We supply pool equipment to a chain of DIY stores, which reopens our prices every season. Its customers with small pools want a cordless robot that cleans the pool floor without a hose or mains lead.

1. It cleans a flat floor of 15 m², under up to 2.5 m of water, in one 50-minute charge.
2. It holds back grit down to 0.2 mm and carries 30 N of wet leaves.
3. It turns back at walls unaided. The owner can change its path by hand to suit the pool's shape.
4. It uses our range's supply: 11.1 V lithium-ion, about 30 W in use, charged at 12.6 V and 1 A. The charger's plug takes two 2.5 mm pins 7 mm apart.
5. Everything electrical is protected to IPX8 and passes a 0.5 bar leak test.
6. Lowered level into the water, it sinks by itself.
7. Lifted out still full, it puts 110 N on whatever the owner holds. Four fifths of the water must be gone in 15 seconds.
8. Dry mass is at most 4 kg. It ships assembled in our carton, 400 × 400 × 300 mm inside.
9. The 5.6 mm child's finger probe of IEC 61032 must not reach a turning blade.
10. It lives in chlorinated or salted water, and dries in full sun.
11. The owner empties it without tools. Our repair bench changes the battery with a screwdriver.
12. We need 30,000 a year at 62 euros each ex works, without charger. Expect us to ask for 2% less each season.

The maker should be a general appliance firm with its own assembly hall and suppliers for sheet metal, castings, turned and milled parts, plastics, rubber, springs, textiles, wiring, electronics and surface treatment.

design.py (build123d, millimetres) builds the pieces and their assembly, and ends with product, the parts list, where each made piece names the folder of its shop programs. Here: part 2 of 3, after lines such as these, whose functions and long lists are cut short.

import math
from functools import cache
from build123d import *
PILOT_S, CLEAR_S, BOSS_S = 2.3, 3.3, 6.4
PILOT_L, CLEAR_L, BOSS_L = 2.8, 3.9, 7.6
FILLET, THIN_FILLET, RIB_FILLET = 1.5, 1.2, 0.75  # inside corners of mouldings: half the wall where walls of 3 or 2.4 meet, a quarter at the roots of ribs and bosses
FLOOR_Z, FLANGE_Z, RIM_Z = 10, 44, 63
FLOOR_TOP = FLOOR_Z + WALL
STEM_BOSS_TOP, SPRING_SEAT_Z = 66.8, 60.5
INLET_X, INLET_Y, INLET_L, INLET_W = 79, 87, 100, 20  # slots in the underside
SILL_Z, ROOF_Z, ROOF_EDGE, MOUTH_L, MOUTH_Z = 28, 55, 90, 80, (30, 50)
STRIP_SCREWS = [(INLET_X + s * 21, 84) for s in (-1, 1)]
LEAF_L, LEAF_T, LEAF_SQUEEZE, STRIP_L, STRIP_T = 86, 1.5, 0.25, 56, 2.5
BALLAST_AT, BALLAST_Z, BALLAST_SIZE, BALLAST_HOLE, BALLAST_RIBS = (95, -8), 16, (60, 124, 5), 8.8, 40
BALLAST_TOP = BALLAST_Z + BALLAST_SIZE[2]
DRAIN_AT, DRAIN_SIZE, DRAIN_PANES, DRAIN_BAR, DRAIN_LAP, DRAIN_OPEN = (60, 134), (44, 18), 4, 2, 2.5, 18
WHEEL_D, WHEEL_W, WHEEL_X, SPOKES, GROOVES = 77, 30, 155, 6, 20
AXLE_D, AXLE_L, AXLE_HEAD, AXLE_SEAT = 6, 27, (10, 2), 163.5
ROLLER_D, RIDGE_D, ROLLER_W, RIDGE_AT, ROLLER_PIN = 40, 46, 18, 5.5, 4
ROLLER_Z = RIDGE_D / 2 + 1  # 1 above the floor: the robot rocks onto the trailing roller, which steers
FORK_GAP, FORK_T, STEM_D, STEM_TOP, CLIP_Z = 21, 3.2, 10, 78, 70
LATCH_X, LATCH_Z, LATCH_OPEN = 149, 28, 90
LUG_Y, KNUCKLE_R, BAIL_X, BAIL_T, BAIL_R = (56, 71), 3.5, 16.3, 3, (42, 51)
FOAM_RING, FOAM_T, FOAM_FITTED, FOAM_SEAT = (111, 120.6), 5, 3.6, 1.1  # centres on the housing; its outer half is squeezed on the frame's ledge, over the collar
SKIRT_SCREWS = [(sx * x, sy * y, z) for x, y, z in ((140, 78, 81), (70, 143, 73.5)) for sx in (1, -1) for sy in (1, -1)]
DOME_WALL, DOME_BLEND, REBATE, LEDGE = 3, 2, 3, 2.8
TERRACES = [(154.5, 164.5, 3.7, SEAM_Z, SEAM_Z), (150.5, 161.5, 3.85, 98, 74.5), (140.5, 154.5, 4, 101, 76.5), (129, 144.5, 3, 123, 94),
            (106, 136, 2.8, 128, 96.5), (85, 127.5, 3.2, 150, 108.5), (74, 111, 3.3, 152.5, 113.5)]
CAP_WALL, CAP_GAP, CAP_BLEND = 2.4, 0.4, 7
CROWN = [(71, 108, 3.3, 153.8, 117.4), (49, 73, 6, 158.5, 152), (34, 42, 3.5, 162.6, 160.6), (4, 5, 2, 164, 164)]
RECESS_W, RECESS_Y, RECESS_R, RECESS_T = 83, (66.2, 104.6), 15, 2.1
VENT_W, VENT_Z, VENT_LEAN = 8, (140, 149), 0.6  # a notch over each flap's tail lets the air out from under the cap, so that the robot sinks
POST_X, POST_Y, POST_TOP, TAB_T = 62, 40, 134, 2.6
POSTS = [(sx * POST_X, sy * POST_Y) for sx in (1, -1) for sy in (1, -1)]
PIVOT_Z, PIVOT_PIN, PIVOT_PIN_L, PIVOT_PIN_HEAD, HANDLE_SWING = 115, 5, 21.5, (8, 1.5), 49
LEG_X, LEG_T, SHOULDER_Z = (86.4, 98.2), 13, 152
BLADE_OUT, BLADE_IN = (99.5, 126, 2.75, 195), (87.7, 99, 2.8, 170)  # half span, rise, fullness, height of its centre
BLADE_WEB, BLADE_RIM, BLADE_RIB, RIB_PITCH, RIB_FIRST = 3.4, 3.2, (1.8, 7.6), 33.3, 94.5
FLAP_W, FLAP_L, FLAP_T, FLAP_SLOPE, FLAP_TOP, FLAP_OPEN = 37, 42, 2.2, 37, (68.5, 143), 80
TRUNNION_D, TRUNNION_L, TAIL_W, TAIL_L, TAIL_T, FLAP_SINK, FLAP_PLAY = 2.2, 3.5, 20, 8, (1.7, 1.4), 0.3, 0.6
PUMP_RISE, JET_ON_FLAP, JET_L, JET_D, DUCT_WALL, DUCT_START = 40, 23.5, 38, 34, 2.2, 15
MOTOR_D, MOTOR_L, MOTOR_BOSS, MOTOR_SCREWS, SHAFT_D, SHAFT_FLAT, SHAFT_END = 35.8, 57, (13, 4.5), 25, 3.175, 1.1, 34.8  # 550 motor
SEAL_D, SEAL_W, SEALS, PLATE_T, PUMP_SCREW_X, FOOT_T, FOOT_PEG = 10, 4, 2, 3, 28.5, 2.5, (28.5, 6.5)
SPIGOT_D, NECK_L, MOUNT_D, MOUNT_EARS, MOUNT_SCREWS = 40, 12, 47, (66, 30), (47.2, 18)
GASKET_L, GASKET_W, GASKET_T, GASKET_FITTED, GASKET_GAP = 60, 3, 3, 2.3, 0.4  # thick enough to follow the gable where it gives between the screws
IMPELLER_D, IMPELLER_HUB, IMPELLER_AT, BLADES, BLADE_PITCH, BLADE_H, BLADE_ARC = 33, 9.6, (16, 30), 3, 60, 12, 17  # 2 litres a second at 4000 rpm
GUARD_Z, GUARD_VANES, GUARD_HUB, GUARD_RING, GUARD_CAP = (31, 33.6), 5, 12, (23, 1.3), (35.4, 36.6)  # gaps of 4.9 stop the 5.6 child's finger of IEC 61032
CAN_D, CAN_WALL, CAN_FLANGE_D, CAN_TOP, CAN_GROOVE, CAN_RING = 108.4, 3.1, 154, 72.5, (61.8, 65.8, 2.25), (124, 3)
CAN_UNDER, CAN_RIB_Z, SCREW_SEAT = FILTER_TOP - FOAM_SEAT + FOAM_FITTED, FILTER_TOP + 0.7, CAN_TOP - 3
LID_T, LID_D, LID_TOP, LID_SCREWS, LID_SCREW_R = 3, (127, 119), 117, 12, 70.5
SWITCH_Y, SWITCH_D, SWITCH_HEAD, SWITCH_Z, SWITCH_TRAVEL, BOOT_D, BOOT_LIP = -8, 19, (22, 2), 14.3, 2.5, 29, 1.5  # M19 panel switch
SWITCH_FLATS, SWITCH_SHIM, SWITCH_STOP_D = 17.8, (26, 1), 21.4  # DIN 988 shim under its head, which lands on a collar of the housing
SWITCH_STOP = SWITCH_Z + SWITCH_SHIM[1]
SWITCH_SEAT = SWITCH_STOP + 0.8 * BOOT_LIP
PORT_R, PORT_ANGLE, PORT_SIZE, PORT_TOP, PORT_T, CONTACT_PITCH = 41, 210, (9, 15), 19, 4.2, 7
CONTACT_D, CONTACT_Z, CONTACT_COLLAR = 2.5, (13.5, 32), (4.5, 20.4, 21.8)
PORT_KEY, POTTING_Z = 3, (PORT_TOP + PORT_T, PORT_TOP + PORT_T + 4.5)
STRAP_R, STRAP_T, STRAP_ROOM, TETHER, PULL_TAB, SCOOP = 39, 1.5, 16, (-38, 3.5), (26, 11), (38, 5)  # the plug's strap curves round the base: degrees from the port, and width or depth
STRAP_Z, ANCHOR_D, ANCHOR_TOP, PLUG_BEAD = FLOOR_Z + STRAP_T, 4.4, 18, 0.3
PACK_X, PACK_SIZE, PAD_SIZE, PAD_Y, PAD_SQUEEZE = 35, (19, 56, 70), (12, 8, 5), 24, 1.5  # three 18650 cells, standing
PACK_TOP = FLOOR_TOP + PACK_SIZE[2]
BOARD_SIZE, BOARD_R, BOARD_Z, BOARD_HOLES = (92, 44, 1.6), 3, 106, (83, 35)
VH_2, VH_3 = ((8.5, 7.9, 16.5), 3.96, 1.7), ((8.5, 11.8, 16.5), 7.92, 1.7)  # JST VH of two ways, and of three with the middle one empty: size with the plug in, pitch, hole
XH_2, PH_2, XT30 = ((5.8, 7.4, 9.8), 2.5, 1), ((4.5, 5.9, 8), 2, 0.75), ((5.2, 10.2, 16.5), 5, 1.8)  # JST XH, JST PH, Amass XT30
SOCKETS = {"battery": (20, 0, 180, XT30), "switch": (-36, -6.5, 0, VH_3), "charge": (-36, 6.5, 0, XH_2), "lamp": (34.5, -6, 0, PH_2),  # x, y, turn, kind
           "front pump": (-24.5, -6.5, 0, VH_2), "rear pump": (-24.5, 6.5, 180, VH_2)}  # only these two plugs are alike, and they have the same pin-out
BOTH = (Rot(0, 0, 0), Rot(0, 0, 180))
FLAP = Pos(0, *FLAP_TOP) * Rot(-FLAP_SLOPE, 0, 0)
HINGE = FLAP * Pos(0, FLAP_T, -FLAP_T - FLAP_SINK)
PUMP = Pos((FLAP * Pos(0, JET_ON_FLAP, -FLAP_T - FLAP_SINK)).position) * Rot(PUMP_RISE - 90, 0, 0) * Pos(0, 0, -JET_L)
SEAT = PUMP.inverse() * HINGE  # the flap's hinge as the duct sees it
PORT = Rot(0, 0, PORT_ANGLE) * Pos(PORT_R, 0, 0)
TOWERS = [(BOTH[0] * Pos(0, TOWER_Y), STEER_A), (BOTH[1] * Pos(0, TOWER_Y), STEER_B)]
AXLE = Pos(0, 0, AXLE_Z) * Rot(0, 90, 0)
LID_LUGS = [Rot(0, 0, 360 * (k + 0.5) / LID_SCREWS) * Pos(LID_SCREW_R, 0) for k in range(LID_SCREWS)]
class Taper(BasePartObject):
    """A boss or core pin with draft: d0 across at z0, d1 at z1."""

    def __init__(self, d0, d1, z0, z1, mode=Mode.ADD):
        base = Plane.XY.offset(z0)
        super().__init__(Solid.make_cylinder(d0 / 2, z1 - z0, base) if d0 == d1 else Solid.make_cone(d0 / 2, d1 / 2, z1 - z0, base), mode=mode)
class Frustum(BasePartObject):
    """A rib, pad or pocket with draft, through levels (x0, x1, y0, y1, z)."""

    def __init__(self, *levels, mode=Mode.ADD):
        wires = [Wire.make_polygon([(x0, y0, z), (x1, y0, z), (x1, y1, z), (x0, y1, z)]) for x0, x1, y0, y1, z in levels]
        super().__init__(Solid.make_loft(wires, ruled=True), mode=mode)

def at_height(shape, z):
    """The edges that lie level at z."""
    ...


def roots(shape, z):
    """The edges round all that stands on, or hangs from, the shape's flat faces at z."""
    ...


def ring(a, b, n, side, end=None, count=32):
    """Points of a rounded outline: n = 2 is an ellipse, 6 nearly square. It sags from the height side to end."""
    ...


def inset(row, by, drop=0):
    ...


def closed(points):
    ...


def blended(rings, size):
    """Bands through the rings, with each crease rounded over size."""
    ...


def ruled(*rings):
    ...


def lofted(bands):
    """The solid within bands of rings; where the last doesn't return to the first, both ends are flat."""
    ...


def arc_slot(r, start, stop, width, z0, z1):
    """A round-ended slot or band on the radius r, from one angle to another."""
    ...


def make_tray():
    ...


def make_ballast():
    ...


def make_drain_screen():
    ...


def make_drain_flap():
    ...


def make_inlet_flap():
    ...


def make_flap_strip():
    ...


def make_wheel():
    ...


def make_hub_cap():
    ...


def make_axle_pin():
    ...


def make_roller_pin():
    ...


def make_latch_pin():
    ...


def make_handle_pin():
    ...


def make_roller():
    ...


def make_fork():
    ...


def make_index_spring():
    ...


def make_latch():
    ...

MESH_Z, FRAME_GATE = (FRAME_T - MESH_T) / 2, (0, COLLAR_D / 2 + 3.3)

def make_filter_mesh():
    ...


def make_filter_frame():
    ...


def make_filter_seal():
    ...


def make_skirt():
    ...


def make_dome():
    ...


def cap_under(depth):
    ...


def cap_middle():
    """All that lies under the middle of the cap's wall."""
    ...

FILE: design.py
def recess(grow):
    """The hollow round an outlet, grown by so much into the cap."""
    with BuildPart() as hollow:
        with BuildSketch(Plane.XY.offset(105)), Locations((0, sum(RECESS_Y) / 2)):
            RectangleRounded(RECESS_W + 2 * grow - 1, RECESS_Y[1] - RECESS_Y[0] + 2 * grow - 1, RECESS_R + grow - 0.5)
        with BuildSketch(Plane.XY.offset(165)), Locations((0, sum(RECESS_Y) / 2)):
            RectangleRounded(RECESS_W + 2 * grow + 1.5, RECESS_Y[1] - RECESS_Y[0] + 2 * grow + 1.5, RECESS_R + grow + 0.75)
        loft()
        split(bisect_by=Plane(FLAP).offset(-grow))
        fillet(hollow.faces().filter_by(Plane(FLAP)).edges(), THIN_FILLET + grow)
    return hollow.part


def air_vent():
    """The notch in the wall behind a flap. It narrows upward, as the mould shuts on the tongue that forms it."""
    with BuildPart() as vent:
        Frustum(*[(-VENT_W / 2 - lean, VENT_W / 2 + lean, RECESS_Y[0] - 2 * RECESS_T, RECESS_Y[0] + 2 * lean, z) for lean, z in zip((VENT_LEAN, 0), VENT_Z)])
        fillet(at_height(vent, VENT_Z[1]).filter_by(Axis.Y), THIN_FILLET)
    return vent.part


@cache
def make_cap():
    edge = TERRACES[-1]
    top, heel = inset(edge, CAP_GAP), inset(edge, CAP_GAP + 2.2, REBATE)
    foot = [inset(edge, CAP_GAP, REBATE - 0.3), inset(edge, CAP_GAP + 0.5, REBATE)]  # its edge clears the round corner of the dome's rebate
    outside = blended([top, *[ring(*row) for row in CROWN]], CAP_BLEND)
    _, bend, flank, *roof = blended([heel, *cap_under(CAP_WALL)], CAP_BLEND)
    inside = [[heel, *bend, *[[p + (q - p) * k / 6 for p, q in zip(*flank)] for k in range(1, 6)], flank[1]], *roof]  # one smooth face from the heel up the flank
    with BuildPart() as hollows:
        with Locations(*BOTH):
            add(recess(RECESS_T))
        add(cap_middle(), mode=Mode.INTERSECT)
    with BuildPart() as bosses:
        with Locations(*POSTS):
            Taper(BOSS_L, BOSS_L + 0.6, POST_TOP + TAB_T, 165)
        add(cap_middle(), mode=Mode.INTERSECT)
    with BuildPart() as window:
        reach, y = FLAP_W / 2 + TRUNNION_L + FLAP_PLAY, HINGE.position.Y  # pockets that only keep the trunnions in the duct's bearings
        Frustum(*[(-reach, reach, y - TRUNNION_D / 2 - FLAP_PLAY, y + TRUNNION_D / 2 + FLAP_PLAY, z) for z in (130, 146)])
        split(bisect_by=Plane(FLAP).offset(-0.95), keep=Keep.BOTTOM)
        start, stop = ((FLAP * Pos(0, t, 0)).position.Y for t in (-2.5, FLAP_L + FLAP_PLAY))
        Frustum(*[(-FLAP_W / 2 - FLAP_PLAY, FLAP_W / 2 + FLAP_PLAY, start, stop, z) for z in (108, 146)])
    with BuildPart() as cap:
        add(lofted([band[::-1] for band in outside[::-1]] + ruled(top, *foot, heel) + inside))
        add(hollows.part)
        fillet(cap.edges(Select.NEW), THIN_FILLET)
        add(bosses.part)
        with Locations(*BOTH):
            add([recess(0), window.part, air_vent()], mode=Mode.SUBTRACT)
        with Locations(*POSTS):
            Taper(PILOT_L + 0.15, PILOT_L - 0.15, POST_TOP, POST_TOP + 15, mode=Mode.SUBTRACT)
    return cap.part


def blade_ring(row, by, y):
    a, b, n, centre = row
    return [Vector(p.X, y, p.Y + centre - PIVOT_Z) for p in ring(a - by, b - by, n, 0)]


@cache
def make_handle():
    half, shoulder, (x0, x1) = LEG_T / 2, SHOULDER_Z - PIVOT_Z, LEG_X

    def rim(row, way, deep):
        section = [(0, 0), (0.3, deep - 0.6), (0.9, deep), (BLADE_RIM - 0.3, deep), (BLADE_RIM, 0)]
        rings = [blade_ring(row, way * by, y) for by, y in section + [(by, -y) for by, y in section[-2:0:-1]]]
        return lofted(ruled(*rings, rings[0]))

    with BuildPart() as web:
        field = Face(closed(blade_ring(BLADE_OUT, 1.5, 0))) - Face(closed(blade_ring(BLADE_IN, -1.5, 0)))
        with BuildSketch(Plane.XZ), Locations(*[(0, RIB_FIRST + k * RIB_PITCH - PIVOT_Z) for k in range(9)]):
            Rectangle(400, BLADE_RIB[0], rotation=-45)
        extrude(amount=BLADE_RIB[1] / 2, both=True)
        Box(220, BLADE_WEB, 440)
        extrude(field, 10, dir=(0, 1, 0), both=True, mode=Mode.INTERSECT)
    with BuildPart() as leg:
        with BuildSketch(Plane.YZ.offset(x0 - 1)):
            Circle(half)
            Polygon((-half, 0), (half, 0), (half, shoulder + 2), (half - 1, shoulder + 7), (1 - half, shoulder + 7), (-half, shoulder + 2), align=None)
        extrude(amount=x1 - x0 + 2)
        with Locations(Rot(90, 0, 0)):
            Frustum((x0 + 0.15, x1 - 0.15, -10, 50, -half), (x0, x1, -10, 50, 0), (x0 + 0.15, x1 - 0.15, -10, 50, half), mode=Mode.INTERSECT)
        with Locations(Rot(90, 0, 0), Rot(0, 0, 180) * Pos(-x0 - x1, 0, 0) * Rot(90, 0, 0)):  # cored out from both faces
            Frustum((x0 + 3.3, x1 - 3.3, 5.5, shoulder + 8, BLADE_WEB / 2), (x0 + 3.1, x1 - 3.1, 5.3, shoulder + 8, half), mode=Mode.SUBTRACT)
        with Locations(Rot(0, 90, 0)):
            Taper(7, 7, x0 - 1.2, x1 + 1.2)  # carries a friction ring on each side
            Taper(PIVOT_PIN - 0.05, PIVOT_PIN - 0.05, x0 - 2, x1 + 2, mode=Mode.SUBTRACT)
    with BuildPart() as handle:
        add([web.part, rim(BLADE_OUT, 1, half - 0.2), rim(BLADE_IN, -1, half - 0.2)])
        split(bisect_by=Plane.XY.offset(shoulder + 1))
        with Locations(*BOTH):
            add(leg.part)
    return handle.part


def make_outlet_flap():
    with BuildPart() as flap:
        with BuildSketch(Plane.YZ):
            Circle(FLAP_T)
            Rectangle(FLAP_L - FLAP_T, FLAP_T, align=Align.MIN)
        extrude(amount=FLAP_W / 2, both=True)
        split(bisect_by=Plane.XY.offset(-TAIL_T[0]))
        with Locations(Rot(0, 90, 0)):
            Taper(TRUNNION_D, TRUNNION_D, -FLAP_W / 2 - TRUNNION_L, FLAP_W / 2 + TRUNNION_L)
        with BuildSketch(Plane.YZ):  # tail that stops it on the duct
            Polygon((0, 0), (-TAIL_L, 0), (-TAIL_L, -TAIL_T[1]), (0, -TAIL_T[0]), align=None)
        extrude(amount=TAIL_W / 2, both=True)
    return flap.part


# Pumps and sealed unit

DUCT_HALF, DUCT_LEG, DUCT_ROOF, DUCT_LEAN = 25.4, 2.4, 2.6, 3.1  # half width over the feet; the flanks lean, as the mould shuts beside the legs
BEARING_HALF = FLAP_W / 2 + TRUNNION_L + 1


def duct_flanks(by, z):
    """From x to x between a duct's flanks at z, narrower by so much."""
    half = DUCT_HALF - by - (z - PLATE_T - FOOT_T) * math.tan(math.radians(DUCT_LEAN))
    return -half, half


@cache
def make_duct():
    top = JET_L + 8
    with BuildPart() as seat:
        Frustum(*[(*duct_flanks(0, z), -21.9, 20.1, z) for z in (0, top)])
        split(bisect_by=Plane(SEAT).offset(-DUCT_ROOF))
        with Locations(SEAT * Rot(0, 90, 0)):
            Taper(2 * FLAP_T + 3, 2 * FLAP_T + 3, -BEARING_HALF, BEARING_HALF)
    with BuildPart() as duct:
        Frustum(*[(*duct_flanks(0, z), -y, y, z) for y, z in ((10.5, PLATE_T), (10.5, PLATE_T + FOOT_T), (11.2, top))])
        with BuildSketch(Plane.XY.offset(PLATE_T)):
            RectangleRounded(2 * PUMP_SCREW_X + 10, 21, 4)
        extrude(amount=FOOT_T)
        Frustum(*[(*duct_flanks(DUCT_LEG, z), -20, 20, z) for z in (PLATE_T, top)], mode=Mode.SUBTRACT)
        Taper(JET_D + 2 * DUCT_WALL - 0.3, JET_D + 2 * DUCT_WALL + 0.7, DUCT_START, top)
        add(seat.part)
        split(bisect_by=Plane(SEAT), keep=Keep.BOTTOM)
        Taper(JET_D + 0.4, JET_D, DUCT_START, GUARD_Z[1], mode=Mode.SUBTRACT)
        Taper(JET_D, JET_D + 0.4, GUARD_Z[1], top, mode=Mode.SUBTRACT)
        with BuildSketch(Plane.XZ):  # finger guard: a hub that caps the shaft's end, a ring and vanes
            (low, high), hub, r, half = GUARD_Z, GUARD_HUB / 2, GUARD_RING[0] / 2, GUARD_RING[1] / 2
            Polygon((hub - 1.4, low), (hub - 0.1, low), (hub, high), (hub - 0.5, GUARD_CAP[0]), (hub - 2, GUARD_CAP[1]), (0, GUARD_CAP[1]), (0, GUARD_CAP[0]), (hub - 2.6, GUARD_CAP[0]),
                    (hub - 1.6, high), align=None)
            Polygon((r - half + 0.1, low), (r + half - 0.1, low), (r + half, high), (r - half, high), align=None)
        revolve(axis=Axis.Z)
        with PolarLocations(0, GUARD_VANES, 90):
            Frustum((hub - 1, JET_D / 2 + 1, -0.65, 0.65, low), (hub - 1, JET_D / 2 + 1, -0.75, 0.75, high))
        Taper(JET_D + 1.6, JET_D, DUCT_START, DUCT_START + 1.5, mode=Mode.SUBTRACT)
        with Locations(SEAT * Rot(0, 90, 0)):
            Taper(2 * FLAP_T + 0.4, 2 * FLAP_T + 0.4, -FLAP_W / 2 - 0.3, FLAP_W / 2 + 0.3, mode=Mode.SUBTRACT)
            Taper(TRUNNION_D + 0.3, TRUNNION_D + 0.3, -FLAP_W / 2 - TRUNNION_L - 0.3, FLAP_W / 2 + TRUNNION_L + 0.3, mode=Mode.SUBTRACT)
        wide, back = TAIL_W / 2 + 0.5, -JET_D / 2 - DUCT_WALL  # way for the flap's tail, and the flat on which it stops
        Frustum((-wide, wide, back - 8, back + 0.45, DUCT_START), (-wide, wide, back - 8, back - 0.05, top), mode=Mode.SUBTRACT)
        with Locations(*BOTH):
            with Locations((PUMP_SCREW_X, 0)):
                Taper(CLEAR_S, CLEAR_S, PLATE_T, PLATE_T + FOOT_T, mode=Mode.SUBTRACT)
            with Locations(FOOT_PEG):
                Taper(2.6, 2.6, PLATE_T, PLATE_T + FOOT_T, mode=Mode.SUBTRACT)
    return duct.part


SEAL_Z, MOUNT_Z = MOTOR_BOSS[1] + 0.2, GASKET_FITTED - NECK_L


def mount_outline(length, by=0):
    """The flange's outline with ears of that length, set in by so much."""
    with BuildSketch() as outline:
        Circle(MOUNT_D / 2 - by)
        RectangleRounded(length - 2 * by, MOUNT_EARS[1] - 2 * by, 7 - by)
    return outline.sketch


def make_mount_gasket():
    with BuildPart() as gasket:  # a band that runs outside the four screws
        with BuildSketch():
            add(mount_outline(GASKET_L))
            add(mount_outline(GASKET_L, GASKET_W), mode=Mode.SUBTRACT)
        extrude(amount=GASKET_T)
    return gasket.part


def make_motor_mount():
    boss, seal, top, bore, spigot = MOTOR_BOSS[0] / 2 + 0.08, SEAL_D / 2 - 0.13, SEAL_Z + SEALS * SEAL_W, MOTOR_D / 2 + 0.2, SPIGOT_D / 2
    stud, stud_top = Vector(MOUNT_SCREWS) / 2, 0.8
    with BuildPart() as mount:
        with BuildSketch(Plane.XY.offset(MOUNT_Z)):
            add(mount_outline(MOUNT_EARS[0]))
        extrude(amount=FOOT_T)
        with BuildSketch(Plane.XY.offset(-NECK_L)):  # land that seats on the gable and sets the gasket's squeeze
            RectangleRounded(GASKET_L - 2 * (GASKET_W + GASKET_GAP), MOUNT_EARS[1] - 2 * (GASKET_W + GASKET_GAP), 3.6)
        extrude(amount=GASKET_FITTED)
        with BuildSketch(Plane.XZ):
            Polygon((0, -NECK_L - LID_T), (spigot - 0.5, -NECK_L - LID_T), (spigot - 0.05, 0.6 - NECK_L - LID_T), (spigot, MOUNT_Z), (bore + 2.6, MOUNT_Z), (bore + 2.3, PLATE_T - 1), (bore + 1.3, PLATE_T),
                    (8.9, PLATE_T), (8.7, SEAL_Z + 1.3), (7.3, SEAL_Z + 2.4), (7, top + 0.5), (5.5, top + 1.7), (0, top + 1.7), align=None)
        revolve(axis=Axis.Z)
        fillet(roots(mount, MOUNT_Z + FOOT_T), THIN_FILLET)
        fillet(roots(mount, PLATE_T), RIB_FILLET)  # the motor's screws leave no room for more
        fillet(roots(mount, MOUNT_Z), GASKET_GAP)  # in the gap inside the gasket
        for side in (1, -1):  # blind bosses for the screws from inside the lid
            with PolarLocations(0, 2, side * math.degrees(math.atan2(stud.Y, stud.X))):
                Frustum((bore + 1, stud.length, -0.9, 0.9, MOUNT_Z), (bore + 1, stud.length, -0.7, 0.7, stud_top))
                with Locations((stud.length, 0)):
                    Taper(BOSS_S + 0.1, BOSS_S - 0.3, MOUNT_Z, stud_top)
                    Taper(PILOT_S + 0.2, PILOT_S - 0.05, -NECK_L, stud_top - 2, mode=Mode.SUBTRACT)
        with Locations(*BOTH):  # pedestals of the duct
            Frustum((bore + 1, PUMP_SCREW_X, -1, 1, MOUNT_Z), (bore + 1, PUMP_SCREW_X, -0.7, 0.7, PLATE_T - 1))
            with Locations((PUMP_SCREW_X, 0)):
                Frustum((-2.6, 1.1, -3, 8.6, MOUNT_Z), (-2.4, 0.9, -3, 8.4, PLATE_T))
                Taper(BOSS_S + 0.2, BOSS_S - 0.2, MOUNT_Z, PLATE_T)
                Taper(PILOT_S - 0.15, PILOT_S + 0.1, MOUNT_Z + 1.8, PLATE_T, mode=Mode.SUBTRACT)
            with Locations(FOOT_PEG):
                Taper(2.45, 2.2, PLATE_T, PLATE_T + 2)
            with Locations((0, MOTOR_SCREWS / 2)):
                Taper(CLEAR_S, CLEAR_S, 0, PLATE_T, mode=Mode.SUBTRACT)
        with BuildSketch(Plane.XZ) as seats:  # of the motor, its pilot and two shaft seals with grease between them
            Polygon((0, -NECK_L - LID_T), (bore + 0.25, -NECK_L - LID_T), (bore, 0), (boss + 0.05, 0), (boss, SEAL_Z), (seal + 0.4, SEAL_Z), (seal + 0.03, SEAL_Z + 0.5), (seal - 0.04, top), (2, top), (2, top + 2),
                    (0, top + 2), align=None)
            fillet(seats.vertices().sort_by_distance((bore, 0))[0], THIN_FILLET)  # clears the motor's rounded edge
        revolve(axis=Axis.Z, mode=Mode.SUBTRACT)
    return mount.part


BLADE_Z, BLADE_TWIST, BLADE_LAND = IMPELLER_AT[0] + 1, 360 * BLADE_H / BLADE_PITCH, 7
SHUT_LEAN = 4  # of the plane on which the mould shuts, below a blade's blunt end
BLADE_SHUT = Plane(Rot(0, 0, BLADE_TWIST + BLADE_ARC - BLADE_LAND) * Pos(0, 0, BLADE_Z + BLADE_H * (1 - BLADE_LAND / BLADE_TWIST)) * Rot(SHUT_LEAN - 90, 0, 0))


def twisted(start, arc, r0, r1):
    """A sector from the angle start, wound up the impeller's pitch."""
    section = Face.revolve(Edge.make_line((r0, 0, BLADE_Z), (r1, 0, BLADE_Z)), arc, Axis.Z).rotate(Axis.Z, start)
    return Solid.extrude_linear_with_rotation(section, (0, 0, BLADE_Z), (0, 0, BLADE_H), BLADE_TWIST)


def blade_sector():
    """The upright wedge in which a blade lies; it blunts both edges."""
    plan = Face.revolve(Edge.make_line((1, 0, BLADE_Z - 1), (30, 0, BLADE_Z - 1)), BLADE_TWIST + BLADE_ARC - 2 * BLADE_LAND, Axis.Z)
    return Solid.extrude(plan.rotate(Axis.Z, BLADE_LAND), Vector(0, 0, BLADE_H + 2))


def make_impeller():
    low, high = IMPELLER_AT
    with BuildPart() as root:  # under a blade the hub's draft runs the other way
        Taper(IMPELLER_HUB + 0.1, IMPELLER_HUB + 0.5, BLADE_Z, BLADE_Z + BLADE_H)
        add(twisted(BLADE_ARC / 2, BLADE_TWIST + BLADE_ARC, 3, 8), mode=Mode.INTERSECT)
        split(bisect_by=BLADE_SHUT, keep=Keep.BOTTOM)
    with BuildPart() as blade:
        add(twisted(0, BLADE_ARC, IMPELLER_HUB / 2 - 1, IMPELLER_D / 2))
        add(blade_sector(), mode=Mode.INTERSECT)
        add(root.part)
    with BuildPart() as impeller:
        Taper(IMPELLER_HUB - 0.1, IMPELLER_HUB, low, BLADE_Z)
        Taper(IMPELLER_HUB, IMPELLER_HUB - 0.4, BLADE_Z, high)
        with PolarLocations(0, BLADES):
            add(blade.part)
        with BuildSketch(Plane.XY.offset(low)):
            Circle(SHAFT_D / 2 + 0.19)
            with Locations((SHAFT_FLAT + 0.19 + 2, 0)):
                Rectangle(4, 4, mode=Mode.SUBTRACT)
        extrude(amount=high - low, taper=0.6, mode=Mode.SUBTRACT)
    return impeller.part


def port_level(grow, z):
    return -PORT_SIZE[0] / 2 - grow, PORT_SIZE[0] / 2 + grow, -PORT_SIZE[1] / 2 - grow, PORT_SIZE[1] / 2 + grow, z


def port_key(grow, z0, z1):
    """The rib on the port's outer wall, which lets the charger's plug in one way only."""
    return Solid.make_cone(PORT_KEY / 2 + grow - 0.15, PORT_KEY / 2 + grow, z1 - z0, Plane((PORT_SIZE[0] / 2 - 0.4, 0, z0)))


def on_strap(degrees):
    """A place on the arc of the plug's strap, as the port sees it."""
    return Pos(-PORT_R, 0) * Rot(0, 0, degrees) * Pos(STRAP_R, 0)


def strap(start, stop, width):
    return arc_slot(STRAP_R, start, stop, width, FLOOR_Z, STRAP_Z).moved(Pos(-PORT_R, 0))


CONTACTS = [PORT * Pos(0, s * CONTACT_PITCH / 2) for s in (1, -1)]


def make_charging_pin():
    with BuildPart() as pin:
        Taper(CONTACT_D, CONTACT_D, *CONTACT_Z)
        chamfer(pin.edges().filter_by(GeomType.CIRCLE), 0.3)
        Taper(CONTACT_COLLAR[0], *CONTACT_COLLAR)
    return pin.part


def switch_barrel(grow, z0, z1):
    """The switch's barrel with its two flats, grown by so much."""
    with BuildPart() as barrel:
        with BuildSketch(Plane.XY.offset(z0)):
            Circle(SWITCH_D / 2 + grow)
            Rectangle(SWITCH_FLATS + 2 * grow, 2 * SWITCH_D, mode=Mode.INTERSECT)
        extrude(amount=z1 - z0)
    return barrel.part


@cache
def make_housing():
    r, flange, under, (g0, g1, deep) = CAN_D / 2, CAN_FLANGE_D / 2, CAN_UNDER, CAN_GROOVE
    (w, l, _), pin = PACK_SIZE, make_charging_pin()
    with BuildPart() as pad:  # keeps the base's wall over the strap's recess
        with BuildSketch(Plane.XZ.rotated((0, 0, PORT_ANGLE + TETHER[0] - 16))), Locations((STRAP_R - STRAP_ROOM / 2 - 2.4, FLOOR_TOP - 1)):
            Rectangle(STRAP_ROOM + 7.4, STRAP_T + 1, align=Align.MIN)
        revolve(axis=Axis.Z, revolution_arc=SCOOP[0] - TETHER[0] + 36)
    with BuildPart() as can:
        with BuildSketch(Plane.XZ):
            Polygon((0, FLOOR_Z), (r - 1.5, FLOOR_Z), (r, FLOOR_Z + 1.5), (r + 1, under), (flange, under), (flange, CAN_TOP), (g1, CAN_TOP), (g1, CAN_TOP - deep), (g0, CAN_TOP - deep),
                    (g0, CAN_TOP), (g0 - 1.6, CAN_TOP), (g0 - 1.7, CAN_TOP + 1.7), (g0 - 2.3, CAN_TOP + 2.3), (g0 - 3.6, CAN_TOP + 2.3), (g0 - 3.8, CAN_TOP - 0.5), (r + 1.8 - CAN_WALL, CAN_TOP - 0.5),
                    (r + 1 - CAN_WALL, CAN_TOP - 1.5), (r - CAN_WALL, FLOOR_TOP + 1), (r - CAN_WALL - 1, FLOOR_TOP), (0, FLOOR_TOP), align=None)
        revolve(axis=Axis.Z)
        with Locations(*LID_LUGS):  # a rib on each side of a screw keeps the flange shut over the O-ring
            with GridLocations(0, 8.8, 1, 2):
                Frustum(*[(g0 + 1.8 - LID_SCREW_R, flange - LID_SCREW_R - 0.3, -half, half, z) for half, z in ((1, CAN_RIB_Z), (1.1, under))])
            Taper(6.4, 6.4, under, SCREW_SEAT, mode=Mode.SUBTRACT)
            Taper(CLEAR_S, CLEAR_S, under, CAN_TOP, mode=Mode.SUBTRACT)
        with Locations(*POSTS):  # way for the screws in the lid's posts
            Taper(9, 9, CAN_RIB_Z, CAN_TOP, mode=Mode.SUBTRACT)
        for side in (1, -1):  # battery cradle
            with Locations((PACK_X, side * (l / 2 + 1.3))):
                Frustum((-5, 8, -1, 1, FLOOR_TOP - 1), (-4.4, 8.6, -0.7, 0.7, 45))
            with Locations((PACK_X - w / 2 - 1.3, side * 16)):
                Frustum((-1, 1, -4, 4, FLOOR_TOP - 1), (-0.7, 0.7, -3.6, 3.6, 45))
                Frustum((-7, 0, -1, 1, FLOOR_TOP - 1), (-2, 0, -0.7, 0.7, 45))
            with Locations((0, side * 12)):
                Frustum((PACK_X + w / 2 + 0.3, 51, -1, 1, FLOOR_TOP - 1), (PACK_X + w / 2 + 0.7, 51.5, -0.7, 0.7, 45))
        with Locations((0, SWITCH_Y)):
            Taper(BOOT_D + 5.4, BOOT_D + 5, FLOOR_TOP - 1, SWITCH_SEAT + 3)
            Taper(BOOT_D + 0.4, BOOT_D + 0.1, FLOOR_Z, SWITCH_SEAT, mode=Mode.SUBTRACT)
            Taper(SWITCH_STOP_D, SWITCH_STOP_D + 0.1, SWITCH_STOP, SWITCH_SEAT)  # takes the nut's load, and so sets the squeeze of the boot's lip
            add(switch_barrel(0.1, SWITCH_STOP, SWITCH_SEAT + 3), mode=Mode.SUBTRACT)
        add(pad.part)
        with Locations(PORT):
            Frustum(port_level(2.5, FLOOR_TOP - 1), port_level(2.1, POTTING_Z[1] + 0.8))
            Frustum(port_level(0, POTTING_Z[0]), port_level(0.1, POTTING_Z[1]), port_level(0.12, POTTING_Z[1] + 0.8), mode=Mode.SUBTRACT)
            with Locations(on_strap(SCOOP[0])):  # room for a fingertip behind the pull tab
                Taper(STRAP_ROOM + 4.6, STRAP_ROOM + 3, FLOOR_TOP, FLOOR_Z + SCOOP[1] + 2.4)
                Taper(STRAP_ROOM - 0.4, STRAP_ROOM - 2, FLOOR_Z, FLOOR_Z + SCOOP[1], mode=Mode.SUBTRACT)
            with Locations(on_strap(TETHER[0])):  # blind seat of the tether's stud
                Taper(ANCHOR_D + 4.6, ANCHOR_D + 4.2, FLOOR_TOP, ANCHOR_TOP + 2.2)
                Taper(ANCHOR_D + 0.1, ANCHOR_D - 0.05, FLOOR_Z, ANCHOR_TOP, mode=Mode.SUBTRACT)
            add(strap(TETHER[0] + 4, SCOOP[0], STRAP_ROOM), mode=Mode.SUBTRACT)
            Frustum(port_level(0.15, STRAP_Z), port_level(0, PORT_TOP), mode=Mode.SUBTRACT)
            add(port_key(0, STRAP_Z, PORT_TOP))
        with Locations(*CONTACTS):
            add(pin, mode=Mode.SUBTRACT)
    return can.part


def lid_house(wall, foot):
    """The lid's raised part, with a gable square to each pump, set in by wall."""
    with BuildPart() as house:
        below = (CAN_TOP + LID_T - foot) / (LID_TOP - wall - CAN_TOP - LID_T)
        Taper(LID_D[0] + below * (LID_D[0] - LID_D[1]) - 2 * wall, LID_D[1] - 2 * wall, foot, LID_TOP - wall)
        for turn in BOTH:
            split(bisect_by=Plane(turn * PUMP).offset(-NECK_L - wall), keep=Keep.BOTTOM)
        if wall:  # outside, the gaskets need the whole gable
            fillet(house.edges().filter_by(GeomType.ELLIPSE), 2 * FILLET)
        fillet(at_height(house, LID_TOP - wall), FILLET + LID_T - wall)
    return house.part


@cache
def lid_moulding():
    top = CAN_TOP + LID_T
    with BuildPart() as room:
        add(lid_house(LID_T, CAN_TOP - 1))
        with Locations(*BOTH):  # ribs that hold the battery down
            for y in (PAD_Y, -PAD_Y):
                Frustum((PACK_X - 6, 62, y - 0.85, y + 0.85, PACK_TOP + PAD_SIZE[2] - PAD_SQUEEZE), (PACK_X - 6.6, 62, y - 1.2, y + 1.2, LID_TOP), mode=Mode.SUBTRACT)
        with GridLocations(*BOARD_HOLES, 2, 2):
            Taper(BOSS_S - 0.3, BOSS_S, BOARD_Z, LID_TOP, mode=Mode.SUBTRACT)
    with BuildPart() as lid:
        with BuildSketch(Plane.XY.offset(CAN_TOP)):
            Circle(CAN_FLANGE_D / 2)
            with Locations(*POSTS):
                Circle(9)
        extrude(amount=LID_T)
        add(lid_house(0, top - 1))
        with Locations(*POSTS):
            Taper(14.4, 12, top, POST_TOP)
        with Locations(*LID_LUGS):
            Taper(BOSS_S + 0.6, BOSS_S + 0.2, top, CAN_TOP + 13)
        fillet(roots(lid, top), FILLET)
        for lug in LID_LUGS:  # gussets from the bosses to the wall, lower under the motor mounts
            with Locations(lug):
                Frustum((-13, 0, -1.3, 1.3, top), (-13, 0, -1.1, 1.1, CAN_TOP + (12.5 if abs(lug.position.X) > MOUNT_EARS[0] / 2 else 7.5)))
        with Locations(*LID_LUGS):
            Taper(PILOT_S + 0.15, PILOT_S - 0.1, CAN_TOP, CAN_TOP + 11, mode=Mode.SUBTRACT)
        with Locations(*POSTS):
            Taper(9.6, 7.4, CAN_TOP, POST_TOP - TAB_T, mode=Mode.SUBTRACT)
            Taper(CLEAR_L, CLEAR_L, POST_TOP - TAB_T, POST_TOP, mode=Mode.SUBTRACT)
        with Locations(*[turn * PUMP for turn in BOTH]):
            Taper(SPIGOT_D + 0.25, SPIGOT_D + 0.25, -NECK_L - LID_T - 0.01, 0, mode=Mode.SUBTRACT)
        add(room.part, mode=Mode.SUBTRACT)
        with GridLocations(*BOARD_HOLES, 2, 2):
            Taper(PILOT_S + 0.1, PILOT_S - 0.1, BOARD_Z, LID_TOP - LID_T + 0.8, mode=Mode.SUBTRACT)
    return lid.part


GABLE_HOLES = [turn * PUMP * Pos(0, 0, -NECK_L) * place for turn in BOTH[::-1] for place in GridLocations(*MOUNT_SCREWS, 2, 2)]


def make_lid():
    with BuildPart() as lid:
        add(lid_moulding())
        with Locations(*GABLE_HOLES):
            Taper(CLEAR_S, CLEAR_S, -LID_T - 0.1, 0.1, mode=Mode.SUBTRACT)
    return lid.part


def make_switch_boot():
    r, head, face, shim, lip = BOOT_D / 2, SWITCH_HEAD[0] / 2 + 0.1, -SWITCH_HEAD[1] - 0.4, SWITCH_SHIM[0] / 2 + 0.1, SWITCH_SHIM[1]
    with BuildPart() as boot:
        with BuildSketch(Plane.XZ):
            Polygon((head, lip), (shim, lip), (shim, 0), (head, 0), (head, face), (0, face), (0, face - 1.9), (3, face - 1.9), (5.5, face - 1.1), (8.5, face - 1), (9.5, face - 1.6),
                    (r - 1, face - 1.6), (r, face - 0.8), (r, lip + BOOT_LIP - 0.8), (r - 0.8, lip + BOOT_LIP), (head, lip + BOOT_LIP), align=None)
        revolve(axis=Axis.Z)
    return boot.part

def make_port_plug():
    with BuildPart() as plug:
        add([strap(TETHER[0], 0, TETHER[1]), strap(0, *PULL_TAB)])
        Frustum(port_level(0.6, FLOOR_Z), port_level(0.6, STRAP_Z))
        Frustum(port_level(0, STRAP_Z), port_level(0, STRAP_Z + 1), port_level(0.1 + PLUG_BEAD, STRAP_Z + 1.7), port_level(0, STRAP_Z + 2.6), port_level(-0.1, PORT_TOP - 1.5),
                port_level(-0.6, PORT_TOP - 0.5))  # only its bead grips
        add(port_key(-0.05, STRAP_Z, PORT_TOP), mode=Mode.SUBTRACT)
        with GridLocations(0, CONTACT_PITCH, 1, 2):
            Taper(CONTACT_D + 0.3, CONTACT_D + 0.3, CONTACT_Z[0] - 0.3, PORT_TOP, mode=Mode.SUBTRACT)
        with Locations(on_strap(TETHER[0])):
            Taper(ANCHOR_D + 3, ANCHOR_D + 3, FLOOR_Z, STRAP_Z)
            Taper(ANCHOR_D + 0.7, ANCHOR_D + 0.7, STRAP_Z, ANCHOR_TOP - 2)
            Taper(ANCHOR_D + 0.7, ANCHOR_D - 1, ANCHOR_TOP - 2, ANCHOR_TOP - 0.5)
    return plug.part


def make_battery_pad():
    with BuildPart() as pad:
        with BuildSketch():
            RectangleRounded(*PAD_SIZE[:2], 1)
        extrude(amount=PAD_SIZE[2])
    return pad.part


def make_control_board():
    with BuildPart() as board:
        with BuildSketch():
            RectangleRounded(*BOARD_SIZE[:2], BOARD_R)
            with GridLocations(*BOARD_HOLES, 2, 2):
                Circle(1.6, mode=Mode.SUBTRACT)
            for x, y, _, (_, pitch, hole) in SOCKETS.values():
                with Locations((x, -y)), GridLocations(0, pitch, 1, 2):
                    Circle(hole / 2, mode=Mode.SUBTRACT)
        extrude(amount=BOARD_SIZE[2])
    return board.part


# Bought parts

MOTOR_TAB_X, MOTOR_TAB_L, SWITCH_TAB_X, SWITCH_DEPTH = 14, 6, 4.75, 30
SHAFT_CLIP_Z, THREAD_START = IMPELLER_AT[0] - 0.6, IMPELLER_AT[1] - 1.2


def make_motor():
    with BuildPart() as motor:
        Taper(MOTOR_D, MOTOR_D, -MOTOR_L, 0)
        fillet(motor.edges().filter_by(GeomType.CIRCLE), 1)
        Taper(MOTOR_BOSS[0], MOTOR_BOSS[0], -MOTOR_L - 3.5, MOTOR_BOSS[1])
        with Locations((MOTOR_TAB_X, 0, -MOTOR_L), (-MOTOR_TAB_X, 0, -MOTOR_L)):
            Box(0.5, 4, 2 * MOTOR_TAB_L)
        with Locations((MOTOR_TAB_X - 3.5, 0)):  # dot beside the plus tab, which takes the red lead
            Taper(2.5, 2.5, -MOTOR_L - 0.4, -MOTOR_L)
        Taper(SHAFT_D + 0.04, SHAFT_D + 0.04, -MOTOR_L - 2, MOTOR_BOSS[1], mode=Mode.SUBTRACT)
        with GridLocations(0, MOTOR_SCREWS, 1, 2):
            Taper(3, 3, -4.5, 0, mode=Mode.SUBTRACT)
    return motor.part


def make_motor_shaft():
    with BuildPart() as shaft:
        Taper(SHAFT_D, SHAFT_D, -MOTOR_L - 1.9, SHAFT_CLIP_Z - 0.04)
        Taper(2.3, 2.3, SHAFT_CLIP_Z - 0.04, IMPELLER_AT[0])  # groove of a DIN 6799 clip
        Taper(SHAFT_D, SHAFT_D, IMPELLER_AT[0], THREAD_START)
        Taper(3, 3, THREAD_START, SHAFT_END - 0.6)
        Taper(3, 2.4, SHAFT_END - 0.6, SHAFT_END)  # lead-in; a thin fitting sleeve covers thread, flat and groove while they pass the seals
        with Locations((SHAFT_FLAT, 0, IMPELLER_AT[0] + 0.01)):
            Box(2, 4, 25, align=(Align.MIN, Align.CENTER, Align.MIN), mode=Mode.SUBTRACT)
    return shaft.part


def make_washer(bore, outside, thick):
    with BuildPart() as washer:
        with BuildSketch():
            Circle(outside / 2)
            Circle(bore / 2, mode=Mode.SUBTRACT)
        extrude(amount=thick)
    return washer.part


def make_screw(d, length, head, high, point):
    with BuildPart() as screw:
        with BuildSketch(Plane.XZ):
            Polygon((0, -length), (d / 2 - point / 2, -length), (d / 2, point - length), (d / 2, 0), (head / 2, 0), (head / 2, 0.55 * high), (head / 3, high), (0, high), align=None)
        revolve(axis=Axis.Z)
        with Locations((0, 0, high)), PolarLocations(0, 2, 0, 180):
            Box(head / 2, d / 5, high, mode=Mode.SUBTRACT)
    return screw.part


def make_tapping_screw(d, length):
    return make_screw(d, length, round(1.9 * d - 0.02, 1), round(0.83 * d, 1), 0.8 * d)


def make_o_ring(bore, cord):
    with BuildPart() as o_ring:
        Torus((bore + cord) / 2, cord / 2)
    return o_ring.part


def make_nut(bore, flats, high):
    with BuildPart() as nut:
        with BuildSketch():
            RegularPolygon(flats / 2, 6, major_radius=False)
            Circle(bore / 2, mode=Mode.SUBTRACT)
        extrude(amount=high)
    return nut.part


def make_lock_nut():
    with BuildPart() as nut:
        add(make_nut(3, 5.5, 2.4))
        Taper(5.2, 4.4, 2.4, 4)
        Taper(3, 3, 0, 4, mode=Mode.SUBTRACT)
    return nut.part


def make_clip(groove, outside, thick):
    with BuildPart() as clip:
        with BuildSketch():
            Circle(outside / 2)
            Circle(groove / 2, mode=Mode.SUBTRACT)
            mouth = [(0, 0.4 * groove), (0.38 * groove, 0.4 * groove), (0.56 * outside, 0.52 * groove)]
            Polygon(*[(x, -y) for x, y in mouth], *mouth[::-1], align=None, mode=Mode.SUBTRACT)
        extrude(amount=thick)
    return clip.part


def make_switch():
    with BuildPart() as switch:
        Taper(SWITCH_HEAD[0], SWITCH_HEAD[0], 0, SWITCH_HEAD[1])
        chamfer(switch.edges().sort_by(Axis.Z)[-1], 0.8)
        add(switch_barrel(0, -16, 0))
        Taper(SWITCH_D - 2, SWITCH_D - 2, -SWITCH_DEPTH, 0)
        with Locations(*[(x, 0, -SWITCH_DEPTH) for x in (-SWITCH_TAB_X, 0, SWITCH_TAB_X)], *[(0, s * SWITCH_TAB_X, -SWITCH_DEPTH) for s in (1, -1)]):
            Box(0.5, 2.8, 14)
        Taper(16.9, 16.9, SWITCH_HEAD[1] - 0.25, SWITCH_HEAD[1], mode=Mode.SUBTRACT)  # light ring
        Taper(14.7, 14.7, SWITCH_HEAD[1] - 2.6 - SWITCH_TRAVEL, SWITCH_HEAD[1], mode=Mode.SUBTRACT)
    return switch.part


def make_switch_button():
    with BuildPart() as button:
        Taper(14.5, 14.5, SWITCH_HEAD[1] - 2.5, SWITCH_HEAD[1] + 0.3)
    return button.part


def make_battery():
    with BuildPart() as pack:
        with BuildSketch():
            RectangleRounded(*PACK_SIZE[:2], 9)
        extrude(amount=PACK_SIZE[2])
    return pack.part


def make_connector(size):
    with BuildPart() as connector:
        Box(*size, align=(Align.CENTER, Align.CENTER, Align.MIN))
        with Locations((-size[0] / 2, 0, 0.6 * size[2])):  # the plug's key and latch
            Box(size[0] / 4, 3, 0.55 * size[2])
    return connector.part


def make_battery_connector():
    with BuildPart() as connector:
        with BuildSketch() as outline:
            Rectangle(*XT30[0][:2])
            fillet(outline.vertices().group_by(Axis.Y)[-1], 2.5)  # the round end, at the minus pole, is its key
        extrude(amount=XT30[0][2])
    return connector.part


def make_potting():
    with BuildPart() as resin:  # poured round the charging pins once their leads are soldered on
        Frustum(port_level(0, POTTING_Z[0]), port_level(0.1, POTTING_Z[1]))
        with GridLocations(0, CONTACT_PITCH, 1, 2):
            Taper(CONTACT_D + 0.06, CONTACT_D + 0.06, *POTTING_Z, mode=Mode.SUBTRACT)
    return resin.part


if __name__ == "__main__":
    DOWN = Rot(180, 0, 0)
    pumps = [turn * PUMP for turn in BOTH[::-1]]
    towers = [place for place, _ in TOWERS[::-1]]
    inlets = [turn * Pos(x, y, ROOF_Z + LEAF_T - LEAF_SQUEEZE + STRIP_T) for turn in BOTH for x, y in STRIP_SCREWS]
    weights, drains = ([turn * Pos(*place) for turn in BOTH] for place in (BALLAST_AT, DRAIN_AT))
    switch, board = Pos(0, SWITCH_Y, SWITCH_Z) * DOWN, Pos(0, 0, BOARD_Z) * DOWN
    sockets = {name: Pos(x, y, BOARD_Z - BOARD_SIZE[2]) * DOWN * Rot(0, 0, turn) for name, (x, y, turn, _) in SOCKETS.items()}
    ballast, inlet_flap, flap_strip, wheel, hub_cap, axle_pin = make_ballast(), make_inlet_flap(), make_flap_strip(), make_wheel(), make_hub_cap(), make_axle_pin()
    fork, roller, index_spring, latch, outlet_flap = make_fork(), make_roller(), make_index_spring(), make_latch(), make_outlet_flap()
    motor_mount, impeller, charging_pin, battery_pad = make_motor_mount(), make_impeller(), make_charging_pin(), make_battery_pad()
    motor, motor_shaft, shaft_seal, connector, clip = make_motor(), make_motor_shaft(), make_washer(SHAFT_D, SEAL_D, SEAL_W), make_connector(VH_2[0]), make_clip(8, 16, 1)
    short_screw, long_screw, ballast_screw, post_screw = (make_tapping_screw(*size) for size in ((2.9, 9.5), (2.9, 13), (3.5, 9.5), (3.5, 16)))
    motor_screw, washer, lock_nut = make_screw(3, 6, 5.6, 2.4, 0.4), make_washer(4.3, 16, 1.2), make_lock_nut()
    latch_pin, roller_pin, handle_pin, shaft_clip = make_latch_pin(), make_roller_pin(), make_handle_pin(), make_clip(2.3, 6, 0.6)
    mount_gasket, friction_ring, drain_screen, drain_flap = make_mount_gasket(), make_o_ring(7, 2), make_drain_screen(), make_drain_flap()
    assembly = Compound(children=[
        Location() * make_tray(),  # Tray-1
        *[place * Pos(0, 0, BALLAST_Z) * ballast for place in weights],  # Ballast plate
        *[place * Pos(0, 0, BALLAST_TOP) * washer for place in weights],  # Ballast washer
        *[place * Pos(0, 0, BALLAST_TOP + 1.2) * ballast_screw for place in weights],  # Ballast screw
        *[place * Pos(0, 0, FLOOR_TOP) * drain_screen for place in drains],  # Drain screen
        *[place * drain_flap for place in drains],  # Drain flap
        *[turn * inlet_flap for turn in BOTH],  # Inlet flap
        *[turn * Pos(INLET_X, STRIP_SCREWS[0][1], ROOF_Z + LEAF_T - LEAF_SQUEEZE) * flap_strip for turn in BOTH],  # Flap strip
        *[place * short_screw for place in inlets],  # Strip screw
        *[turn * AXLE * Pos(0, 0, WHEEL_X) * wheel for turn in BOTH],  # Wheel
        *[turn * AXLE * Pos(0, 0, AXLE_SEAT) * axle_pin for turn in BOTH],  # Axle pin
        *[turn * AXLE * Pos(0, 0, WHEEL_X + WHEEL_W / 2 - 2.2) * hub_cap for turn in BOTH],  # Hub cap
        *[place * fork for place in towers],  # Fork
        *[place * Pos(-RIDGE_AT, 0, ROLLER_Z) * Rot(0, -90, 0) * roller for place in towers],  # Roller
        *[place * Pos(FORK_GAP / 2 + FORK_T, 0, ROLLER_Z) * Rot(0, 90, 0) * roller_pin for place in towers],  # Roller pin
        *[place * Pos(0, 0, SPRING_SEAT_Z) * index_spring for place in towers],  # Index spring
        *[place * Pos(0, 0, CLIP_Z) * Rot(0, 0, -90) * clip for place in towers],  # Stem clip
        *[turn * Pos(LATCH_X, 0, LATCH_Z) * latch for turn in BOTH],  # Latch
        *[turn * Pos(LATCH_X, s * (LUG_Y[1] + 3.05), LATCH_Z) * Rot(-s * 90, 0, 0) * latch_pin for turn in BOTH for s in (1, -1)],  # Latch pin
        Pos(0, 0, RIM_Z) * make_filter_frame(),  # Filter frame-1
        Pos(0, 0, RIM_Z + MESH_Z) * make_filter_mesh(),  # Filter mesh-1
        Location() * make_cap(),  # Cap-1
        *[Pos(x, y, z - 2.2) * DOWN * short_screw for x, y, z in SKIRT_SCREWS],  # Skirt screw
        Pos(0, 0, PIVOT_Z) * make_handle(),  # Handle-1
        *[turn * Pos(LEG_X[0] - 4.7, 0, PIVOT_Z) * Rot(0, -90, 0) * handle_pin for turn in BOTH],  # Handle pin
        *[turn * Pos(x, 0, PIVOT_Z) * Rot(0, 90, 0) * friction_ring for turn in BOTH for x in (LEG_X[0] - 0.8, LEG_X[1] + 0.8)],  # Friction ring
        *[turn * HINGE * outlet_flap for turn in BOTH[::-1]],  # Outlet flap
        Location() * make_housing(),  # Housing-1
        *[place * charging_pin for place in CONTACTS],  # Charging pin
        PORT * make_potting(),  # Port potting-1
        PORT * make_port_plug(),  # Port plug-1
        Pos(0, 0, CAN_UNDER - FOAM_T) * make_filter_seal(),  # Filter seal-1
        Pos(0, SWITCH_Y, SWITCH_Z) * make_switch_boot(),  # Switch boot-1
        switch * make_switch(),  # Switch-1
        switch * make_switch_button(),  # Switch button-1
        Pos(0, SWITCH_Y, SWITCH_Z) * make_washer(SWITCH_D + 0.1, *SWITCH_SHIM),  # Switch shim-1
        Pos(0, SWITCH_Y, SWITCH_SEAT + 3) * make_nut(SWITCH_D, 22, 3),  # Switch nut-1
        Pos(PACK_X, 0, FLOOR_TOP) * make_battery(),  # Battery-1
        *[Pos(PACK_X, s * (PAD_Y - 2), PACK_TOP) * battery_pad for s in (1, -1)],  # Battery pad
        Pos(0, 0, CAN_TOP - CAN_GROOVE[2] / 2) * make_o_ring(*CAN_RING),  # Housing ring-1
        Location() * make_lid(),  # Lid-1
        *[place * Pos(0, 0, SCREW_SEAT) * DOWN * long_screw for place in LID_LUGS],  # Lid screw
        *[Pos(x, y, POST_TOP - TAB_T) * DOWN * post_screw for x, y in POSTS],  # Post screw
        board * make_control_board(),  # Control board-1
        *[place * Pos(0, 0, BOARD_Z - BOARD_SIZE[2]) * DOWN * short_screw for place in GridLocations(*BOARD_HOLES, 2, 2)],  # Board screw
        *[sockets[f"{end} pump"] * connector for end in ("front", "rear")],  # Connector
        sockets["battery"] * make_battery_connector(),  # Battery connector-1
        sockets["switch"] * make_connector(VH_3[0]),  # Switch connector-1
        sockets["charge"] * make_connector(XH_2[0]),  # Charge connector-1
        sockets["lamp"] * make_connector(PH_2[0]),  # Lamp connector-1
        *[place * motor for place in pumps],  # Motor
        *[place * motor_shaft for place in pumps],  # Motor shaft
        *[place * motor_mount for place in pumps],  # Motor mount
        *[place * Pos(0, 0, SEAL_Z + k * SEAL_W) * shaft_seal for place in pumps for k in reversed(range(SEALS))],  # Shaft seal
        *[place * Pos(0, s * MOTOR_SCREWS / 2, PLATE_T) * motor_screw for place in pumps for s in (1, -1)],  # Motor screw
        *[place * Pos(0, 0, -NECK_L) * mount_gasket for place in pumps],  # Mount gasket
        *[place * Pos(0, 0, -LID_T) * DOWN * long_screw for place in GABLE_HOLES],  # Mount screw
        *[place * Pos(0, 0, SHAFT_CLIP_Z) * shaft_clip for place in pumps],  # Impeller clip
        *[place * impeller for place in pumps],  # Impeller
        *[place * Pos(0, 0, IMPELLER_AT[1]) * lock_nut for place in pumps],  # Impeller nut
        *[place * make_duct() for place in pumps],  # Duct
        *[place * Pos(s * PUMP_SCREW_X, 0, PLATE_T + FOOT_T) * short_screw for place in pumps for s in (1, -1)],  # Duct screw
        Location() * make_skirt(),  # Skirt-1
        Location() * make_dome(),  # Dome-1
    ])

    def copies(name, count):
        return [f"{name}-{k + 1}" for k in range(count)]

    def made(name, material, finish, **more):
        return {name: {"folder": name.lower().replace(" ", "_"), "material": material, "finish": finish, **more}}

    def stainless(name):
        return {"bought": name, "material": "stainless steel 316", "finish": "stainless steel"}

    def thread(male, d, pitch, start, end):
        return {"male": male, "d": d, "pitch": pitch, "from": start, "to": end}

    def at(place, x=0, y=0, z=0):
        return list((place * Pos(x, y, z)).position)

    def way(place, x=0, y=0, z=1):
        return list((place * Pos(x, y, z)).position - place.position)

    def put(names, side, travel):
        return {"put": [names] if isinstance(names, str) else names, "from": side, "travel": travel}

    def wire(colour, *through, d=1.7):
        return {"d": d, "finish": f"{colour} plastic", "through": [["upper", list(point), list(heading)] for point, heading in through]}

    def socket(name, pole):
        x, y, _, (size, pitch, _) = SOCKETS[name]
        return (x, y + pole * pitch / 2, BOARD_Z - BOARD_SIZE[2] - size[2]), UP

    def motor_lead(n, end, s, colour, tab):
        """Red runs from each motor's plus tab (1) to the outer pole of its socket, black from the other tab to the inner pole."""
        start, (x, y, z) = at(pumps[n - 1], tab * MOTOR_TAB_X, 0, TAB_END), socket(f"{end} pump", s * tab)[0]
        low = [((-19.5, y, 56.5), (-1, 0, 0))] if start[0] < 0 else [((5, y, 55), (-1, 0, 0)), ((-16, y, 53), (-1, 0, 0))]
        return wire(colour, (start, UNDER), *low, ((x - 1, y, 66), UP), ((x, y, z), UP))

    def pump_steps(n):
        out, back = way(pumps[n - 1]), way(pumps[n - 1], z=-1)
        return [{"put": [f"Motor mount-{n}"]}, *[put(f"Shaft seal-{2 * n - k}", back, 35) for k in (1, 0)], put(f"Mount gasket-{n}", back, 15), put([f"Motor-{n}", f"Motor shaft-{n}"], back, 55),
                put([f"Motor screw-{2 * n - 1}", f"Motor screw-{2 * n}"], out, 20), put(f"Impeller clip-{n}", way(pumps[n - 1], -1, 0, 0), 8), put(f"Impeller-{n}", out, 25), put(f"Impeller nut-{n}", out, 15)]

    UP, UNDER, ACROSS, ALONG = [0, 0, 1], [0, 0, -1], [1, 0, 0], [0, 1, 0]
    ENDS, SIDES = [(1, "front", -1), (2, "rear", 1)], [(1, "right", 1), (2, "left", -1)]
    GREY, BLACK, BLUE, WHITE = "#3b4049 plastic", "#1d1f24 plastic", "#3f8fd8 plastic", "#f1f0f6 plastic"
    MOTOR = "brushed DC motor 550, 12 V, 30 W, 4000 rpm, 2.7 A, with long flatted stainless shaft and suppression capacitors"
    SWITCH = "panel push button 19 mm, latching, flush, 5 A, lit 12 V, barrel with two flats"
    OPEN = {"right latch": LATCH_OPEN, "left latch": LATCH_OPEN}
    PLUGS = [*copies("Connector", 2), "Battery connector-1", "Switch connector-1", "Charge connector-1", "Lamp connector-1"]
    TAB_END = -MOTOR_L - MOTOR_TAB_L + 0.5
    product = {
        "name": "Cordless pool floor cleaner",
        "yearly": 30000,
        "pieces": {
            **made("Tray", "ABS", BLACK), **made("Ballast plate", "mild steel S235", "black paint"), **made("Inlet flap", "silicone", "#26282c rubber"), **made("Flap strip", "ABS", BLACK),
            **made("Wheel", "PP", BLACK), **made("Hub cap", "PP", BLUE), **made("Axle pin", "stainless steel 316", "stainless steel"), **made("Fork", "acetal (POM)", BLACK),
            **made("Roller", "acetal (POM)", BLACK), **made("Latch", "acetal (POM)", GREY),
            **{key: row for name in ("Roller pin", "Latch pin", "Handle pin") for key, row in made(name, "stainless steel 316", "stainless steel").items()},
            **made("Index spring", "stainless steel 304", "stainless steel"),  # 316 wire lasts longer in pool water, but the coiler takes 304
            **made("Filter frame", "PP", "#4d5462 plastic"), **made("Filter mesh", "fabric", "#a9adb6 fabric"),  # woven polyester with 180 micron openings, drawn as a closed sheet
            **made("Drain screen", "fabric", "#a9adb6 fabric"), **made("Drain flap", "silicone", "#26282c rubber"),
            **made("Filter seal", "foam", "black foam"),  # soft closed-cell EPDM; 15 N squeeze it, less than the upper unit weighs
            **made("Skirt", "ASA", GREY), **made("Dome", "ASA", WHITE), **made("Cap", "PC-ABS", "#262a32 plastic"), **made("Handle", "PC-ABS", "#252b34 plastic"), **made("Outlet flap", "acetal (POM)", BLUE),
            **made("Housing", "ABS", WHITE), **made("Lid", "ABS", WHITE), **made("Motor mount", "PP-GF30", BLACK), **made("Duct", "ABS", BLACK), **made("Impeller", "PA6-GF30", BLACK),
            **made("Mount gasket", "silicone", "grey rubber"),  # 40 Shore A
            **made("Charging pin", "brass C260", "gold"), **made("Port plug", "silicone", "grey rubber"),
            **made("Switch boot", "silicone", "#f4602c rubber"),  # translucent: the button's light ring is the status lamp
            **made("Battery pad", "foam", "black foam"), **made("Control board", "FR4", "green"),
            "Motor": {"bought": MOTOR, "material": "steel", "finish": "zinc steel", "grams": 235,
                      "threads": [thread(False, 3, 0.5, [0, s * MOTOR_SCREWS / 2, 0], [0, s * MOTOR_SCREWS / 2, -4.5]) for s in (1, -1)]},
            "Motor shaft": {"bought": MOTOR, "material": "stainless steel 316", "finish": "stainless steel", "grams": 5, "threads": [thread(True, 3, 0.5, [0, 0, THREAD_START], [0, 0, SHAFT_END])]},
            "Shaft seal": {"bought": "rotary shaft seal 3.175 x 10 x 4, stainless spring, greased", "material": "rubber FKM", "finish": "black rubber", "grams": 0.6},
            "Motor screw": {**stainless("sealing screw M3x6, pan head with O-ring and locking patch"), "grams": 0.7, "threads": [thread(True, 3, 0.5, [0, 0, 0], [0, 0, -6])]},
            "Battery": {"bought": "lithium-ion pack 3S 18650, 11.1 V 2.6 Ah, with protection board and thermistor", "material": "PVC", "finish": "#2c5fb0 plastic", "grams": 155},
            "Switch": {"bought": SWITCH, "material": "stainless steel 304", "finish": "stainless steel", "grams": 21.6, "threads": [thread(True, SWITCH_D, 1, [0, 0, 0], [0, 0, -16])]},
            "Switch button": {"bought": SWITCH, "material": "stainless steel 304", "finish": "stainless steel", "grams": 3.6},
            "Switch nut": {"bought": "panel nut M19x1", "material": "nickel brass", "finish": "nickel", "grams": 4.2, "threads": [thread(False, SWITCH_D, 1, [0, 0, 0], [0, 0, 3])]},
            "Switch shim": {"bought": "shim ring 19 x 26 x 1, steel, DIN 988", "material": "steel", "finish": "steel", "grams": 1.9},
            "Port potting": {"bought": "epoxy potting compound, two-part", "material": "epoxy resin", "finish": "black plastic", "grams": 0.8},
            "Lamp connector": {"bought": "keyed connector JST PH, 2 poles, 2 A, header and plug", "material": "PA6", "finish": "white plastic", "grams": 0.3},
            "Charge connector": {"bought": "keyed connector JST XH, 2 poles, 3 A, header and plug", "material": "PA6", "finish": "white plastic", "grams": 0.5},
            "Switch connector": {"bought": "keyed connector JST VH, 3 ways with the middle one empty, 10 A, header and plug", "material": "PA6", "finish": "white plastic", "grams": 1.6},
            "Battery connector": {"bought": "keyed connector XT30, 2 poles, 15 A, header and plug", "material": "PA6", "finish": "yellow plastic", "grams": 2},
            "Connector": {"bought": "keyed connector JST VH, 2 poles, 10 A, header and plug", "material": "PA6", "finish": "white plastic", "grams": 1.2},  # only the header is soldered, the plug latches in it
            "Ballast washer": {**stainless("large or penny washer M4, 16 x 1.2"), "grams": 1.8}, "Ballast screw": stainless("TAPPING 3.5x9.5"), "Post screw": stainless("TAPPING 3.5x16"),
            **{name: stainless("TAPPING 2.9x9.5") for name in ("Strip screw", "Skirt screw", "Board screw", "Duct screw")}, **{name: stainless("TAPPING 2.9x13") for name in ("Lid screw", "Mount screw")},
            "Stem clip": stainless("DIN6799 8"), "Impeller clip": stainless("DIN6799 2.3"), "Impeller nut": stainless("ISO10511 M3"),
            "Housing ring": {"bought": "ORING 124x3", "material": "silicone"}, "Friction ring": {"bought": "ORING 7x2", "material": "rubber EPDM"},
        },
        "bodies": {
            "tray": ["Tray-1"],
            **{f"{side} wheel": [f"Wheel-{n}", f"Hub cap-{n}"] for n, side, _ in SIDES},
            **{f"{side} latch": [f"Latch-{n}"] for n, side, _ in SIDES},
            **{f"{end} fork": [f"Fork-{n}", f"Roller pin-{n}", f"Stem clip-{n}"] for n, end, _ in ENDS},
            **{f"{end} roller": [f"Roller-{n}"] for n, end, _ in ENDS},
            "filter": ["Filter frame-1", "Filter mesh-1"],
            "upper": [copy for name, count in {"Skirt": 1, "Dome": 1, "Cap": 1, "Skirt screw": 8, "Housing": 1, "Charging pin": 2, "Switch boot": 1, "Switch": 1, "Switch nut": 1, "Battery": 1,
                                               "Battery pad": 2, "Housing ring": 1, "Lid": 1, "Lid screw": LID_SCREWS, "Post screw": 4, "Control board": 1, "Board screw": 4, "Motor": 2,
                                               "Motor mount": 2, "Shaft seal": 2 * SEALS, "Motor screw": 4, "Mount gasket": 2, "Mount screw": 8, "Duct": 2, "Duct screw": 4, "Port plug": 1,
                                               "Port potting": 1, "Filter seal": 1, "Switch shim": 1}.items() for copy in copies(name, count)] + PLUGS,
            "handle": ["Handle-1", *copies("Handle pin", 2), *copies("Friction ring", 4)],
            **{f"{end} impeller": [f"Motor shaft-{n}", f"Impeller clip-{n}", f"Impeller-{n}", f"Impeller nut-{n}"] for n, end, _ in ENDS},
            **{f"{end} flap": [f"Outlet flap-{n}"] for n, end, _ in ENDS},
            "button": ["Switch button-1"],
        },
